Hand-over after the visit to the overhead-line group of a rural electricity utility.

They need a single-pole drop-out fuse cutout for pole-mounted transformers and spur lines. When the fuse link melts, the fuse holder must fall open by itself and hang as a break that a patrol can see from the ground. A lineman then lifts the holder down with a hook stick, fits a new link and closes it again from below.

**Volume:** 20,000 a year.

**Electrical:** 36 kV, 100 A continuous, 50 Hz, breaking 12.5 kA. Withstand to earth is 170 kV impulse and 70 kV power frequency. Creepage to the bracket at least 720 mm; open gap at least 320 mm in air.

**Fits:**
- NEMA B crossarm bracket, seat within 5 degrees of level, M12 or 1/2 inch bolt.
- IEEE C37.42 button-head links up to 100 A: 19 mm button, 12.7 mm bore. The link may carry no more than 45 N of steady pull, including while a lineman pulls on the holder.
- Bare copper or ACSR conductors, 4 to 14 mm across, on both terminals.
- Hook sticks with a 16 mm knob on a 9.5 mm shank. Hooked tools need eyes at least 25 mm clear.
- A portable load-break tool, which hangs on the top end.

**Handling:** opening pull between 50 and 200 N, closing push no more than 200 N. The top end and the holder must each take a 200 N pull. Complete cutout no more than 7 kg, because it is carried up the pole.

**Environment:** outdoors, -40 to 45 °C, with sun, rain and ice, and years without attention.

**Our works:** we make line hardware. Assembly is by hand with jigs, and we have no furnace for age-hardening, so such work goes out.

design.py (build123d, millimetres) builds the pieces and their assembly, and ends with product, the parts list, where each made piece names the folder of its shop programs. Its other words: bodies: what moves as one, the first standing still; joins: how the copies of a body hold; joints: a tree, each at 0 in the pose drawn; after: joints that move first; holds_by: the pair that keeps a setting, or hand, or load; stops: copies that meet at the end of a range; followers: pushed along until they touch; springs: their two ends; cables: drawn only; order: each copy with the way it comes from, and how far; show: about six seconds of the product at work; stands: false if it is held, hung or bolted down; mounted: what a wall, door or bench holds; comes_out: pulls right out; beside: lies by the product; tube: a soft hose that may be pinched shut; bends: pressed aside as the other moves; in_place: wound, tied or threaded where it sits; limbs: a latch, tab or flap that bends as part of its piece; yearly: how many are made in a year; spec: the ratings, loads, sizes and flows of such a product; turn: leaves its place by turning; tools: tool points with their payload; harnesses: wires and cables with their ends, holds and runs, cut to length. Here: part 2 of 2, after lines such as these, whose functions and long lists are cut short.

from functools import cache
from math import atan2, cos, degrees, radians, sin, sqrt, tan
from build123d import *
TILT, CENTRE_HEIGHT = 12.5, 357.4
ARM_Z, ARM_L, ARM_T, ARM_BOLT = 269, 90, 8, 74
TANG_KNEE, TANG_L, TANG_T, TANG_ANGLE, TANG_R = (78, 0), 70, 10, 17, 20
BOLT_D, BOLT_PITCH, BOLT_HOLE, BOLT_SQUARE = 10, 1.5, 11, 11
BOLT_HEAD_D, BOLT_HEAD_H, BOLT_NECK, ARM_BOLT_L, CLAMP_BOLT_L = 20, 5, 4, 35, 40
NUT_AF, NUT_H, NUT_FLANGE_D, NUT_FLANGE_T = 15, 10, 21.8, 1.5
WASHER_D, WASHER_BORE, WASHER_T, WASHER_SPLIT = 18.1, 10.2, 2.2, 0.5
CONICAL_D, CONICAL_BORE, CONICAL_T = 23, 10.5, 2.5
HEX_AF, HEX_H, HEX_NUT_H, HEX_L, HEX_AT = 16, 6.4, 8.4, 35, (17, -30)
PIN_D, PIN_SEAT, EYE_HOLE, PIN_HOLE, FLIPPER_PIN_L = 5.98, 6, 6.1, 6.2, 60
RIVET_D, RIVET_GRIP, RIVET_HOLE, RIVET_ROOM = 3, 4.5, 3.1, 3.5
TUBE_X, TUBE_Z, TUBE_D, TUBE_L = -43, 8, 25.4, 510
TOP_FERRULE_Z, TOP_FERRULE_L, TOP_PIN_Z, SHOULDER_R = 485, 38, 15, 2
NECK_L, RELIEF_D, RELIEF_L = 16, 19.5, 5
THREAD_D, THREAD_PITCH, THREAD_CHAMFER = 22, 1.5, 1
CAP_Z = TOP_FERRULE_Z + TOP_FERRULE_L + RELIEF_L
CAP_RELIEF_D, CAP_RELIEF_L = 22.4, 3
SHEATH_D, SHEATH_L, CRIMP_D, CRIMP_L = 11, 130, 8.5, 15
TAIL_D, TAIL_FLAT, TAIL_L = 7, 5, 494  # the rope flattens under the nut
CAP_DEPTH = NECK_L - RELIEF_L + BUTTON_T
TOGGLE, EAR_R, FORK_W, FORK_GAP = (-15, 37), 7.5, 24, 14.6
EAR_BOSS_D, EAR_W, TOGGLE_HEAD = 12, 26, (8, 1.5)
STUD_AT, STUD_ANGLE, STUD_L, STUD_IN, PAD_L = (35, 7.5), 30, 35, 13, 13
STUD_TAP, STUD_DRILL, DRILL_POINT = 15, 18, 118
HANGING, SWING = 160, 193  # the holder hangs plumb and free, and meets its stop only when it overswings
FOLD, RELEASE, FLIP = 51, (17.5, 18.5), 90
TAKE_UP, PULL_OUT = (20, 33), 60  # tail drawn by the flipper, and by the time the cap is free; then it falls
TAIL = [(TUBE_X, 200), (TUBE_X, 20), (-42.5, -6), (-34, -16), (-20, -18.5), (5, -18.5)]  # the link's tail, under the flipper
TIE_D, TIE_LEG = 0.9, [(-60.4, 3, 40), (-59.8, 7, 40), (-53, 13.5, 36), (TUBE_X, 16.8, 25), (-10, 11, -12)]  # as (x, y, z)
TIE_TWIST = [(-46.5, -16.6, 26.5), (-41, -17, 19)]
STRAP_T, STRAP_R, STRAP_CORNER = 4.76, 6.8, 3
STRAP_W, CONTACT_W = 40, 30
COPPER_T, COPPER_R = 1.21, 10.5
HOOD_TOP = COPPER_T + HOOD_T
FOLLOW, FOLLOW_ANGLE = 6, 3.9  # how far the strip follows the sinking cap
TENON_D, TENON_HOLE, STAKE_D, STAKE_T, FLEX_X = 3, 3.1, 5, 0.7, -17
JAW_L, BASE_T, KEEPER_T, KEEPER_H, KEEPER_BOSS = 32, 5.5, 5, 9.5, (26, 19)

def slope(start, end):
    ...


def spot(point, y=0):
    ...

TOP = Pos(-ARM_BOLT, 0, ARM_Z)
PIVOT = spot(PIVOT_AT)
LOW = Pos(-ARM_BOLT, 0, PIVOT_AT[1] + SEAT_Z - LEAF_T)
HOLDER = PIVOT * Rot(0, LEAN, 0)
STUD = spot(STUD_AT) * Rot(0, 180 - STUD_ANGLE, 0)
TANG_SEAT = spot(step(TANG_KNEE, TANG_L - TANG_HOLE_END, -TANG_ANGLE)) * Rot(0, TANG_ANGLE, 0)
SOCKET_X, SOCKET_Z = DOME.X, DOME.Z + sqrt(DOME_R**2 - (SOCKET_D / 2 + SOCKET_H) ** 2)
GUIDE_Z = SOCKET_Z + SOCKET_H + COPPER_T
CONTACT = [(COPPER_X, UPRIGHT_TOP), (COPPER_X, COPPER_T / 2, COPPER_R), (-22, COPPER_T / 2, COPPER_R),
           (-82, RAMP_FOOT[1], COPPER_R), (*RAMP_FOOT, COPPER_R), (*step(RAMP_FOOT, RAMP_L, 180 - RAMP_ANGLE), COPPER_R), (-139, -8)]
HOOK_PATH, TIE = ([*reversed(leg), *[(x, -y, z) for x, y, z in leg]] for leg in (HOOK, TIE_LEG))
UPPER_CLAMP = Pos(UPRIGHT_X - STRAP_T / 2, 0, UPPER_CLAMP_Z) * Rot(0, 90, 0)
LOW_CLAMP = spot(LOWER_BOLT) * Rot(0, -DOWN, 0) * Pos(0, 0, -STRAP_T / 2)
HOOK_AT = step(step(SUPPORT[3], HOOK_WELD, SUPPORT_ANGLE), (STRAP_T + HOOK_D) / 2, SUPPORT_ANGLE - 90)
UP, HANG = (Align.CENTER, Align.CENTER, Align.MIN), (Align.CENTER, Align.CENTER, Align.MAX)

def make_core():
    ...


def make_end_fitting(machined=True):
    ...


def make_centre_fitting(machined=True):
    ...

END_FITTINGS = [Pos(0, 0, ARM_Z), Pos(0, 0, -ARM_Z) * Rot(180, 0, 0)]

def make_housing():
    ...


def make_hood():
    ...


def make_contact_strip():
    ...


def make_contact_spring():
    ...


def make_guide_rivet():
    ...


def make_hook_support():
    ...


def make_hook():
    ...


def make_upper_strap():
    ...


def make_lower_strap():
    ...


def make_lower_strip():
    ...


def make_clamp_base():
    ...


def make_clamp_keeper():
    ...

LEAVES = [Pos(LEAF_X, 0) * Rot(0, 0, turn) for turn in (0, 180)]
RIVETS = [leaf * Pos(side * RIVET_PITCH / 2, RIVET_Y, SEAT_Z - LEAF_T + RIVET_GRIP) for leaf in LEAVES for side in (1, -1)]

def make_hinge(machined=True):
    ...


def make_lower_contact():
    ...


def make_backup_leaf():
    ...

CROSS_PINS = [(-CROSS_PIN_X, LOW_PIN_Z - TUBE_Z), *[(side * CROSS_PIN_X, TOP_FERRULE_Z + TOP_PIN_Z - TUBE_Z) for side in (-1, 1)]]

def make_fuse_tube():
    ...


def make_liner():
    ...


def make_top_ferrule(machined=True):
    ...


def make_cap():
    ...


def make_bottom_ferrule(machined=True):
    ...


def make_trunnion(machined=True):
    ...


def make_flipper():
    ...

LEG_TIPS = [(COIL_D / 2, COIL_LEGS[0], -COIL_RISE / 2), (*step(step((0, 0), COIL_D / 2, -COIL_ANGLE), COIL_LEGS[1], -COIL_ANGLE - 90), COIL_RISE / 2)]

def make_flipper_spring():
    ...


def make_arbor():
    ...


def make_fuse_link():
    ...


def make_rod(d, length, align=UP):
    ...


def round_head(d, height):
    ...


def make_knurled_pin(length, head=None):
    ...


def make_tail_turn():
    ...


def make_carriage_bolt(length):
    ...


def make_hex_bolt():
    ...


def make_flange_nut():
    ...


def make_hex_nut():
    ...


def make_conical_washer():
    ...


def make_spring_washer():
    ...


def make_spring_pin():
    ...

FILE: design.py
def make_rivet():
    with BuildPart() as rivet:
        add(round_head(1.75 * RIVET_D, 0.6 * RIVET_D))
        Cylinder(RIVET_D / 2, RIVET_GRIP / 2, align=HANG)
        mirror(about=Plane.XY.offset(-RIVET_GRIP / 2))
    return rivet.part


# Places in the product
pose = Pos(0, 0, CENTRE_HEIGHT) * Rot(0, -TILT, 0)
top, low, pivot, holder = pose * TOP, pose * LOW, pose * PIVOT, pose * HOLDER
tube = holder * Pos(TUBE_X, 0, TUBE_Z)
button = holder * Pos(TUBE_X, 0, TOP_FERRULE_Z + TOP_FERRULE_L + NECK_L)
stud = holder * STUD
clamps = [top * UPPER_CLAMP, low * LOW_CLAMP]
jaws = [clamp * Pos(0, 0, STRAP_T + COPPER_T) for clamp in clamps]
arm_seats = [top * Pos(0, 0, -ARM_T - STRAP_T) * Rot(180, 0, 0), pose * Pos(-ARM_BOLT, 0, ARM_T - ARM_Z)]
across = Rot(90, 0, 0)

if __name__ == "__main__":
    nut, arm_bolt = make_flange_nut(), make_carriage_bolt(ARM_BOLT_L)
    assembly = Compound(children=[
        pose * make_core(),  # Core-1
        pose * make_centre_fitting(),  # Centre fitting-1
        *[pose * place * make_end_fitting() for place in END_FITTINGS],  # End fitting
        pose * make_housing(),  # Housing-1
        top * make_contact_strip(),  # Contact strip-1
        top * Pos(SOCKET_X, 0, SOCKET_Z + COPPER_T) * make_contact_spring(),  # Contact spring-1
        top * make_hood(),  # Hood-1
        top * Pos(SOCKET_X, 0, GUIDE_Z) * make_guide_rivet(),  # Guide rivet-1
        top * make_upper_strap(),  # Upper strap-1
        top * make_hook_support(),  # Hook support-1
        top * spot(HOOK_AT) * make_hook(),  # Hook-1
        top * Pos(0, 0, HOOD_TOP + STRAP_T) * arm_bolt,  # Arm bolt-1
        pivot * make_hinge(),  # Hinge-1
        *[pivot * place * make_backup_leaf() for place in LEAVES],  # Backup leaf
        pivot * make_lower_contact(),  # Lower contact-1
        *[pivot * place * make_rivet() for place in RIVETS],  # Rivet
        low * make_lower_strip(),  # Lower strip-1
        low * make_lower_strap(),  # Lower strap-1
        low * Pos(0, 0, -COPPER_T - STRAP_T) * Rot(180, 0, 0) * arm_bolt,  # Arm bolt-2
        *[place * make_conical_washer() for place in arm_seats],  # Conical washer
        *[place * Pos(0, 0, CONICAL_T) * make_hex_nut() for place in arm_seats],  # Arm nut
        *[place * Rot(180, 0, 0) * make_carriage_bolt(CLAMP_BOLT_L) for place in clamps],  # Clamp bolt
        *[place * make_clamp_base() for place in jaws],  # Clamp base
        *[place * Pos(0, 0, BASE_T) * make_clamp_keeper() for place in jaws],  # Clamp keeper
        *[place * Pos(0, 0, BASE_T + KEEPER_H) * make_spring_washer() for place in jaws],  # Spring washer
        *[place * Pos(0, 0, BASE_T + KEEPER_H + WASHER_T) * nut for place in jaws],  # Clamp nut
        tube * make_fuse_tube(),  # Fuse tube-1
        tube * make_liner(),  # Liner-1
        holder * Pos(TUBE_X, 0, TOP_FERRULE_Z) * make_top_ferrule(),  # Top ferrule-1
        holder * make_bottom_ferrule(),  # Bottom ferrule-1
        *[tube * spot(pin) * across * make_spring_pin() for pin in CROSS_PINS],  # Spring pin
        holder * Pos(TUBE_X, 0, CAP_Z) * make_cap(),  # Cap-1
        button * make_fuse_link(),  # Fuse link-1
        button * Pos(0, 0, -SHEATH_L) * make_rod(CRIMP_D, CRIMP_L),  # Link tail-1
        holder * make_trunnion(),  # Trunnion-1
        holder * spot(TOGGLE, EAR_W / 2) * across * make_knurled_pin(EAR_W, TOGGLE_HEAD),  # Toggle pin-1
        holder * Pos(0, FLIPPER_PIN_L / 2, 0) * across * make_knurled_pin(FLIPPER_PIN_L),  # Flipper pin-1
        holder * make_flipper(),  # Flipper-1
        holder * across * make_flipper_spring(),  # Flipper spring-1
        holder * across * make_arbor(),  # Arbor-1
        stud * Pos(0, 0, STUD_L - STUD_IN) * make_rod(BOLT_D, STUD_L, HANG),  # Cable stud-1
        stud * make_tail_turn(),  # Tail turn-1
        stud * Pos(0, 0, TAIL_FLAT) * nut,  # Cable nut-1
        Pos(*HEX_AT, HEX_AF / 2) * Rot(0, slope((0, BOLT_D / 2), (HEX_L, HEX_AF / 2)) - 90, 30) * make_hex_bolt(),  # Loose bolt-1
    ])


def at(frame, x=0, y=0, z=0):
    return [round(v, 3) for v in (frame * Pos(x, y, z)).position]


def way(frame, x=0, y=0, z=0):
    return [round(v, 5) for v in (frame * Pos(x, y, z)).position - frame.position]


def copies(name, count):
    return [f"{name}-{k + 1}" for k in range(count)]


def put(names, frame, x=0, y=0, z=0):
    """A step of assembly: the copies come from that far off, in a frame's axes."""
    travel = Vector(x, y, z).length
    return {"put": [names] if isinstance(names, str) else names, "from": way(frame, x / travel, y / travel, z / travel), "travel": travel}


def clamp_steps(number):
    clamp = clamps[number - 1]
    return [put(f"Clamp bolt-{number}", clamp, z=-45),
            *[put(f"{name}-{number}", clamp, z=40) for name in ("Clamp base", "Clamp keeper", "Spring washer", "Clamp nut")]]


def thread(male, start, end, d=BOLT_D, pitch=BOLT_PITCH):
    return {"threads": [{"male": male, "d": d, "pitch": pitch, "from": start, "to": end}]}


def made(material, finish, *names, **more):
    return {name: {"folder": name.lower().replace(" ", "_"), "material": material, "finish": finish, **more} for name in names}


def bought(what, material, *names, **more):
    return {name: {"bought": what, "material": material, "finish": material, **more} for name in names}


ZINC, BRONZE, TIN, STAINLESS = "galvanised steel", "bronze", "tin", "stainless steel 304"
OPEN = [0, -1, 0]

product = {
    "name": "Outdoor drop-out fuse cutout",
    "yearly": 20000,
    "pieces": {
        **made("pultruded GRP", "#c9c9a0 plastic", "Core"),
        **made("steel C45", ZINC, "Centre fitting"),
        **made("structural steel S355", ZINC, "End fitting", "Upper strap", "Lower strap"),
        **made("structural steel S500MC", ZINC, "Hook support"),
        **made("silicone HTV", "#8c8b95 rubber", "Housing"),
        **made("mild steel S235", ZINC, "Hood", "Hook"),
        **made("copper CuCr1Zr", "silver", "Contact strip"),  # formed solution-annealed, then aged
        **made("copper ETP", TIN, "Lower strip"),
        **made("beryllium copper", "silver", "Lower contact", flexible=True),  # mill-hardened strip
        **made("stainless spring steel 301", STAINLESS, "Backup leaf", "Flipper spring", flexible=True),
        **made("stainless spring steel 301", STAINLESS, "Contact spring"),
        **made(STAINLESS, STAINLESS, "Flipper"),
        **made(STAINLESS, STAINLESS, "Guide rivet", set=True),
        **made("bronze CuAl10", TIN, "Clamp base", "Clamp keeper"),
        **made("bronze CuAl10", BRONZE, "Hinge", "Bottom ferrule"),
        **made("bronze CuAl10", BRONZE, "Trunnion", **thread(False, at(STUD), at(STUD, z=-STUD_TAP))),
        **made("bronze CuAl10", BRONZE, "Top ferrule", **thread(True, [0, 0, TOP_FERRULE_L + RELIEF_L], [0, 0, TOP_FERRULE_L + NECK_L], THREAD_D, THREAD_PITCH)),
        **made("phosphor bronze", BRONZE, "Cap", **thread(False, [0, 0, 0], [0, 0, CAP_DEPTH - CAP_RELIEF_L], THREAD_D, THREAD_PITCH)),
        **made("filament-wound GRP", "#8b97a5 paint", "Fuse tube"),
        **made("insulation winding", "#b9a58a plastic", "Liner"),  # acrylic yarn in melamine-filled resin
        **bought("carriage bolt M10 x 35, ISO 8678, 8.8, hot-dip galvanised", ZINC, "Arm bolt", **thread(True, [0, 0, -ARM_BOLT_L], [0, 0, -2 * BOLT_NECK])),
        **bought("carriage bolt M10 x 40, ISO 8678, 8.8, hot-dip galvanised", ZINC, "Clamp bolt", **thread(True, [0, 0, -CLAMP_BOLT_L], [0, 0, -2 * BOLT_NECK])),
        **bought("hexagon nut M10, ISO 4032, 8, hot-dip galvanised", ZINC, "Arm nut", **thread(False, [0, 0, 0], [0, 0, HEX_NUT_H])),
        **bought("conical spring washer M10, DIN 6796, 10.5 x 23 x 2.5, zinc flake", "zinc steel", "Conical washer"),
        **bought("flange nut M10, DIN 6923, hot-dip galvanised", ZINC, "Clamp nut", **thread(False, [0, 0, 0], [0, 0, NUT_H])),
        **bought("flange nut M10, DIN 6923, stainless A2", STAINLESS, "Cable nut", **thread(False, [0, 0, 0], [0, 0, NUT_H])),
        **bought("spring lock washer M10, DIN 127 B, 10.2 x 18.1 x 2.2", "zinc steel", "Spring washer"),
        **bought("slotted spring pin ISO 8752 3 x 24, stainless", STAINLESS, "Spring pin", flexible=True),
        **bought("RIVET 3x4.5", "copper", "Rivet"),
        **bought("knurled pin 6 x 26 with a round head, stainless A2", STAINLESS, "Toggle pin"),
        **bought("knurled pin 6 x 60, knurled at one end, stainless A2", STAINLESS, "Flipper pin"),
        **bought("round spacer 10 x 6.2 x 15, stainless", STAINLESS, "Arbor"),
        **bought("ROD M10x35", STAINLESS, "Cable stud"),
        **bought("ISO4017 M10x35", STAINLESS, "Loose bolt"),
        **bought("button-head fuse link 100 A type K, IEEE C37.42", "copper", "Fuse link", "Link tail", "Tail turn", finish=TIN),  # one link, the largest that it takes
    },
    "bodies": {
        "frame": ["Core-1"],
        "trunnion": ["Trunnion-1", "Flipper pin-1", "Flipper spring-1", "Arbor-1", "Cable stud-1", "Tail turn-1", "Cable nut-1"],  # the arbor is free on its pin
        "tube": ["Fuse tube-1", "Liner-1", "Top ferrule-1", "Bottom ferrule-1", *copies("Spring pin", 3), "Toggle pin-1", "Cap-1", "Fuse link-1"],
        "tail": ["Link tail-1"],
        "flipper": ["Flipper-1"],
    },
    "joins": [
        *[[fitting, "Core-1", "crimp"] for fitting in ("Centre fitting-1", *copies("End fitting", 2))],  # in a jig that spaces and lines them up; drawn uncrimped
        *[["Housing-1", insert, "overmould"] for insert in ("Core-1", "Centre fitting-1", *copies("End fitting", 2))],
        ["Hook-1", "Hook support-1", "weld"],  # MIG flare welds above and below the rod
        *[[piece, "Fuse tube-1", "glue"] for piece in ("Liner-1", "Top ferrule-1", "Bottom ferrule-1")],  # the liner by the resin that cures with it
        ["Spring pin-1", "Bottom ferrule-1", "press"], ["Spring pin-2", "Top ferrule-1", "press"], ["Spring pin-3", "Top ferrule-1", "press"],
        ["Toggle pin-1", "Bottom ferrule-1", "press"], ["Flipper pin-1", "Trunnion-1", "press"],
        ["Cable stud-1", "Trunnion-1", "glue"],  # thread lock, so that the stud stays when its nut is undone
    ],
    "joints": [
        {"name": "swing", "type": "hinge", "on": "frame", "moves": "trunnion", "at": at(holder), "axis": OPEN, "range": [0, SWING], "holds_by": ["contact", "Cap-1"]},
        {"name": "toggle", "type": "hinge", "on": "trunnion", "moves": "tube", "at": at(holder * spot(TOGGLE)), "axis": OPEN, "range": [-FOLD, 0],
         "after": {"melt": PULL_OUT, "flip": FLIP, "swing": FOLD}, "holds_by": "load"},  # the flipper latches it at 0 until the link melts
        {"name": "melt", "type": "slide", "on": "tube", "moves": "tail", "at": at(button), "axis": way(holder, z=-1), "range": [0, PULL_OUT],
         "comes_out": True, "holds_by": ["Fuse link-1", "Link tail-1"]},
        {"name": "flip", "type": "hinge", "on": "trunnion", "moves": "flipper", "at": at(holder), "axis": OPEN, "range": [0, FLIP],
         "after": {"melt": TAKE_UP[0]}},  # the link's tail holds it at 0, with 25 N
    ],
    "limbs": [{"name": "contact", "of": "Contact strip-1", "box": [[CONTACT[-1][0] - 2, -CONTACT_W, SOCKET_Z - 2], [FLEX_X, CONTACT_W, HOOD_TOP]],
               "at": at(top, FLEX_X, 0, COPPER_T / 2), "axis": [0, 1, 0], "range": [-FOLLOW_ANGLE, 2], "with": ["Guide rivet-1"]}],  # the rivet is staked in the socket
    "followers": [{"joint": "contact", "between": ["contact", "Cap-1"], "toward": -1}],
    "stops": [
        {"joint": "swing", "at": SWING, "between": ["Bottom ferrule-1", "Lower strap-1"]},
        {"joint": "toggle", "at": 0, "between": ["Bottom ferrule-1", "Trunnion-1"]},
        {"joint": "toggle", "at": -FOLD, "between": ["Bottom ferrule-1", "Trunnion-1"]},
        {"joint": "flip", "at": 0, "between": ["Flipper-1", "Bottom ferrule-1"]},
        {"joint": "flip", "at": FLIP, "between": ["Flipper-1", "Trunnion-1"]},
        {"joint": "contact", "at": -FOLLOW_ANGLE, "between": ["Guide rivet-1", "Hood-1"]},
    ],
    "bends": [["Lower contact-1", "Trunnion-1"]],
    "springs": [
        {"copy": "Contact spring-1", "from": ["frame", at(top, SOCKET_X, 0, COPPER_T)], "to": ["contact", at(top, SOCKET_X, 0, SOCKET_Z + COPPER_T)]},
        {"copy": "Flipper spring-1", "from": ["trunnion", at(holder * across, *LEG_TIPS[0])], "to": ["flipper", at(holder * across, *LEG_TIPS[1])]},
    ],
    "cables": [{"d": TIE_D, "finish": "zinc steel", "through": [  # the transit tie, left open here; it comes off before service
        ["tube", at(holder, *point), way(holder, *(Vector(after) - Vector(before)).normalized())]
        for before, point, after in zip([TIE[0], *TIE], TIE, [*TIE[1:], TIE[-1]])]},
        {"d": 2 * TIE_D, "finish": "zinc steel", "through": [["tube", at(holder, *point), way(holder, 0.6, 0, -0.8)] for point in TIE_TWIST]}],
    "harnesses": [{
        "name": "Link tail", "after": "Cable nut-1",
        "ends": {"element": {"on": "Link tail-1", "by": "lead", "at": at(button, z=-SHEATH_L), "out": way(holder, z=-1)},
                 "stud": {"on": "Tail turn-1", "by": "screw", "at": at(stud, BOLT_HOLE / 2 + TAIL_D, 0, TAIL_FLAT / 2), "out": way(stud, 0.8, 0, 0.6)}},
        "runs": [["element", TAIL_L, *[at(holder * spot(point)) for point in TAIL], "stud"]],
        "wires": [["L", "element.1", "stud.1", "AWG3 PTFE flex grey", 100]]}],
    "order": [
        {"put": ["Core-1"]},
        put("Centre fitting-1", pose, z=300), put("End fitting-1", pose, z=40), put("End fitting-2", pose, z=-40),
        {"put": ["Housing-1"], "in_place": "poured"},  # injected over the primed core and fittings
        {"group": "hinge", "steps": [
            {"put": ["Hinge-1"]},
            *[{"put": names, "path": [way(pose, z=-16), way(pose, 70, 0, -15)]} for names in (copies("Backup leaf", 2), ["Lower contact-1"])],
            put(copies("Rivet", 4), pose, z=20)]},
        put("@hinge", pose, z=-30), put("Lower strip-1", pose, z=-60), put("Lower strap-1", low * LOW_CLAMP, x=70),
        put("Arm bolt-2", pose, z=-40), put("Conical washer-2", pose, z=20), put("Arm nut-2", pose, z=20),  # arm nuts take 35 N m, clamp nuts 20
        *clamp_steps(2),
        {"group": "hooks", "steps": [{"put": ["Hook support-1"]}, put("Hook-1", pose, x=10, z=-70)]},
        put("@hooks", pose, z=-25),
        {"group": "top contact", "steps": [
            {"put": ["Contact strip-1"]}, put("Contact spring-1", pose, z=30), put("Hood-1", pose, z=100), put("Guide rivet-1", pose, z=30)]},
        put("@top contact", pose, z=50),
        put("Upper strap-1", pose, z=70), put("Arm bolt-1", pose, z=70), put("Conical washer-1", pose, z=-20),
        put("Arm nut-1", pose, z=-20),  # tightened with a gauge holder in hinge and socket
        *clamp_steps(1),
        {"group": "holder", "steps": [
            {"put": ["Liner-1"]}, {"put": ["Fuse tube-1"], "in_place": "wound"}, put("Top ferrule-1", holder, z=50), put("Bottom ferrule-1", holder, z=-50),
            put(copies("Spring pin", 3), holder, y=-30),  # their holes are drilled through ferrule and tube once the cement has set
            put("Trunnion-1", holder, x=50), put("Toggle pin-1", holder, y=-50),
            {"group": "coil", "steps": [{"put": ["Flipper spring-1"]}, put("Arbor-1", holder, y=-20)]},
            put("@coil", holder, z=-40), put("Flipper-1", holder, x=-12, z=-40), put("Flipper pin-1", holder, y=-70), put("Cable stud-1", stud, z=30),
            put(["Fuse link-1", "Link tail-1"], holder, z=140), put("Cap-1", holder, z=20), put("Tail turn-1", stud, z=30), put("Cable nut-1", stud, z=30)]},
        {"put": ["@holder"], "turn": {"at": at(holder), "axis": OPEN, "angle": HANGING},  # lowered in as it hangs, then swung shut
         "path": [way(pose, 4.7, 0, 4.7), way(pose, 0, 0, 13), way(pose, -5, 0, 22), way(pose, -70, 0, 0)]},
        {"put": ["Loose bolt-1"], "from": [0, -1, 0], "travel": 50},
    ],
    "show": [
        {"move": {"melt": TAKE_UP[0], "flip": FLIP}, "seconds": 0.6},  # the element parts and the flipper draws the tail
        {"move": {"swing": RELEASE[0], "toggle": -RELEASE[1], "melt": TAKE_UP[1]}, "seconds": 0.5},  # the top spring folds the toggle
        {"move": {"swing": HANGING, "toggle": 0, "melt": PULL_OUT}, "seconds": 1.8},  # the holder straightens as it falls, and hangs plumb
        {"move": {"melt": 0, "flip": 0}, "seconds": 0.9},
        {"move": {"swing": 0}, "seconds": 1.8},
    ],
    "spec": {
        "volts": 36000, "amps": 100, "hz": 50, "ka": 12.5, "bil_kv": 170, "watts_lost": 10, "cooling": "AN", "grams": 6900, "use": "outdoor", "celsius": [-40, 45],
        "mates": [["Centre fitting-1", "NEMA B crossarm bracket", at(pose * TANG_SEAT, z=-TANG_T / 2), way(pose * TANG_SEAT, z=-1)],
                  ["Cable stud-1", "stud M10", at(stud), way(stud, z=1)], ["Top ferrule-1", "button-head link 19"]],
        "swap": {"pull": way(pose, z=1), "grip": "Trunnion-1", "release": "swing", "live": True, "tools": True},  # by hook stick, as the holder hangs
        "loads": [{"on": "Hook-1", "newtons": 200, "way": [0, 0, -1]}, {"on": "Top ferrule-1", "newtons": 200, "way": [-1, 0, -1]}],
    },
    "stands": False,
    "mounted": ["Centre fitting-1"],
    "beside": ["Loose bolt-1"],
}
